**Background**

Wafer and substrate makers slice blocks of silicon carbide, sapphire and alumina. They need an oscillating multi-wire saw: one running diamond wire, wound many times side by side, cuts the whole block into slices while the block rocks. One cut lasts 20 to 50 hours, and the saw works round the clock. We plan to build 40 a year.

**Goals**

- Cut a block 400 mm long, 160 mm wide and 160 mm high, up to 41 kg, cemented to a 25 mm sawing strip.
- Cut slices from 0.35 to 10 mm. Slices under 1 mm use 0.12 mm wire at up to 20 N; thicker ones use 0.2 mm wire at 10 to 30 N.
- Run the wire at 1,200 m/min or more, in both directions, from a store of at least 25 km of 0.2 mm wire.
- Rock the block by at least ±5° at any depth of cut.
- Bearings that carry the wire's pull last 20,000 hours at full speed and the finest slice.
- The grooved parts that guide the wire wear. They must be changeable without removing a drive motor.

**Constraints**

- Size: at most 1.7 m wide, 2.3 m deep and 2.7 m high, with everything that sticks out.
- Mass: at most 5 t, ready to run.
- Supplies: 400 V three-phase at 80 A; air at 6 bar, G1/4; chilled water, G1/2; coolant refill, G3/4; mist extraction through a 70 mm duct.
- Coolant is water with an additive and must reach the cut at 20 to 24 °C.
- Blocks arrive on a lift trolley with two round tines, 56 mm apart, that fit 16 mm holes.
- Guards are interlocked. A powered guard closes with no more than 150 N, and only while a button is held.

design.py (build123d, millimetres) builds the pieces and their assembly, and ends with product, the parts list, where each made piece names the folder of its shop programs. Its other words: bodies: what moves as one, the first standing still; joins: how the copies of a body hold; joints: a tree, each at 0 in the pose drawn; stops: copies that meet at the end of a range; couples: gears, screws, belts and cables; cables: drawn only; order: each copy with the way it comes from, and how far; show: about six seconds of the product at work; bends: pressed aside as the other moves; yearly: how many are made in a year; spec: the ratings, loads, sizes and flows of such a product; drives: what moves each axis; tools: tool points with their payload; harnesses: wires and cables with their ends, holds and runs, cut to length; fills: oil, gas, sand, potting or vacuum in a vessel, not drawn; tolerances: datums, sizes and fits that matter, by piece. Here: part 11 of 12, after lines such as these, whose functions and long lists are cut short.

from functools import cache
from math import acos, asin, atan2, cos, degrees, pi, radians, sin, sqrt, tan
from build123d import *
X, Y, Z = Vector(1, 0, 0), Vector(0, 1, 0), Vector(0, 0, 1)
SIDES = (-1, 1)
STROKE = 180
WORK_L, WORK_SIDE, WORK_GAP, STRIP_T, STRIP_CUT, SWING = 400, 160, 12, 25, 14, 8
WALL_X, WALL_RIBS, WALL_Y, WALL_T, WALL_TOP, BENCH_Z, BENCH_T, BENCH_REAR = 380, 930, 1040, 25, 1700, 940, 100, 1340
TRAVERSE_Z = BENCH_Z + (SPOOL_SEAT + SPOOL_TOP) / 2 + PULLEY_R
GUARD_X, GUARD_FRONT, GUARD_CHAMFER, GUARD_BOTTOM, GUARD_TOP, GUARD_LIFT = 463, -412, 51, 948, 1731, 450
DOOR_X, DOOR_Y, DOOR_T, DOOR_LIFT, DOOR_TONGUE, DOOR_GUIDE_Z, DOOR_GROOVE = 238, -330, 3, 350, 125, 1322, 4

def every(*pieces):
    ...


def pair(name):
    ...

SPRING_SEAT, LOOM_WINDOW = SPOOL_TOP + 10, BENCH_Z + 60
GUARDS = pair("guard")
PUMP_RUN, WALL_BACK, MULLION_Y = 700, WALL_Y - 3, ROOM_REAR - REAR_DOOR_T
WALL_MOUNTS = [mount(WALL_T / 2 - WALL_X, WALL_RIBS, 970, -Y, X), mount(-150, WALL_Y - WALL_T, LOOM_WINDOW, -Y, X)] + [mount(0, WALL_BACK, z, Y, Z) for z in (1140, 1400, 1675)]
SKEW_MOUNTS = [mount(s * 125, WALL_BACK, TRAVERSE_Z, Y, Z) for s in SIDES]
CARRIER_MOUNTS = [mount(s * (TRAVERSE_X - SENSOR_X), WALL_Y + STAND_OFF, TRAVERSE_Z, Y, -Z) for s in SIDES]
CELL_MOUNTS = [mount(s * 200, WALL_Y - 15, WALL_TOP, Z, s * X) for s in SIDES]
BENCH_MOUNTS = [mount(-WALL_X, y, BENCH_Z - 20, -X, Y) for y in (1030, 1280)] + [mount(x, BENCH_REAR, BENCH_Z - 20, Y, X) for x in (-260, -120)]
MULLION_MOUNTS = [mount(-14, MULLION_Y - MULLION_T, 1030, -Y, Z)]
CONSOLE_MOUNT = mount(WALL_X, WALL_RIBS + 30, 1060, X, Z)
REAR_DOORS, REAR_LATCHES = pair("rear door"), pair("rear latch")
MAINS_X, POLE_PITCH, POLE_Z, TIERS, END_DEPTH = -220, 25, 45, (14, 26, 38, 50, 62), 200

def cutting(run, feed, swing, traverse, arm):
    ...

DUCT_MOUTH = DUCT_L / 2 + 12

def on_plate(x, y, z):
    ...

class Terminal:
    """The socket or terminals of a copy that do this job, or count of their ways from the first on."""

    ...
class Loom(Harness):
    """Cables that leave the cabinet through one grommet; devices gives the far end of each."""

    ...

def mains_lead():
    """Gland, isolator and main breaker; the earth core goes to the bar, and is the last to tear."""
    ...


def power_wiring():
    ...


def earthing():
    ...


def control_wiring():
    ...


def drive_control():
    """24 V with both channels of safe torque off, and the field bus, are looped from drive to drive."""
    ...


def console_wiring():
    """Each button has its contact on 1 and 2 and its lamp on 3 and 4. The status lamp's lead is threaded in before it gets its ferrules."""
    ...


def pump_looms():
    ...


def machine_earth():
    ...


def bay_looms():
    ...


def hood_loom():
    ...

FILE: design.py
def wire_room_looms():
    h = Loom("Wire room", "@wire unit", [Terminal(copy) for copy in every("Load cell", "Skew sensor", "Roof fan")])
    upper = (*pair("cell"), *pair("fan"))
    h.from_duct(8, TIERS[4] + 4, 175, *pair("skew"), *pair("fan"))
    window, *rising = h.hold((0, WALL_BACK - 5, LOOM_WINDOW), Y), *(h.at(place, *upper) for place in WALL_MOUNTS[2:])
    h.lead(h.entry, 95, h.at(WALL_MOUNTS[0]), 250, h.at(WALL_MOUNTS[1]), 165, window, 150, rising[0], 270, rising[1], 285, rising[2], cover="braid")
    for k, (s, cell, skew, fan) in enumerate(zip(SIDES, pair("cell"), pair("skew"), pair("fan"))):
        h.lead(h.connect(Terminal("Sensor board", cell), cell), 330, on_plate(232 + 17 * s, 500, 100), h.entry)
        h.lead(rising[2], 235, h.at(CELL_MOUNTS[k], cell), 185, cell)
        h.lead(rising[2], 200, fan)
        # The skew sensor's cable stands in a loop of radius 50
        h.lead(window, 205, h.at(SKEW_MOUNTS[k], skew), 330, [s * 168, 1080, TRAVERSE_Z + 135], h.at(CARRIER_MOUNTS[k], skew), 36, skew)

    h = Loom("Rear doors", "@left wall", map(Terminal, every("Guard lock")))
    h.from_duct(8, TIERS[3], 145)
    ties = [h.at(place) for place in BENCH_MOUNTS + MULLION_MOUNTS]
    h.lead(h.entry, 160, ties[0], 260, ties[1], 205, [-370, 1360, BENCH_Z - 20], ties[2], 141, ties[3], 198, ties[4], cover="braid")
    for door, length in zip(REAR_DOORS, (163, 169)):
        h.lead(ties[4], length, door)


def console_loom():
    h = Loom("Console", "@left wall", [Terminal("Console terminals"), Terminal("Touch screen")])
    h.from_duct(6, TIERS[1], 185, reach=DUCT_MOUTH + 8)
    (start, end), last = h.along_tray(56), h.at(CONSOLE_MOUNT)
    h.lead(h.entry, 315, start, cover="braid")
    h.lead(end, 370, [390, 910, 900], last, cover="braid")
    h.lead(last, 380, [470, 1030, 1200], "panel")
    h.lead(last, 330, [450, 1000, 1240], "screen")


for lay in (mains_lead, power_wiring, earthing, control_wiring, drive_control, console_wiring, pump_looms, machine_earth, bay_looms, hood_loom, wire_room_looms, console_loom):
    lay()


# ---------------------------------------------------------------- Show

ROCK = SWING - 2
SHOW = [
    {"move": {"front door": DOOR_LIFT, **dict.fromkeys(GUARDS, GUARD_LIFT)}, "seconds": 1},
    cutting(3, 45, ROCK, 60, 8), cutting(6, 90, -ROCK, -60, -8), cutting(3.5, 135, ROCK, 60, 8), cutting(1, STROKE, 0, 0, 0),
    {"move": {"feed": 0}, "seconds": 1},
    {"move": {"front door": 0, **dict.fromkeys(GUARDS, 0)}, "seconds": 1},
]
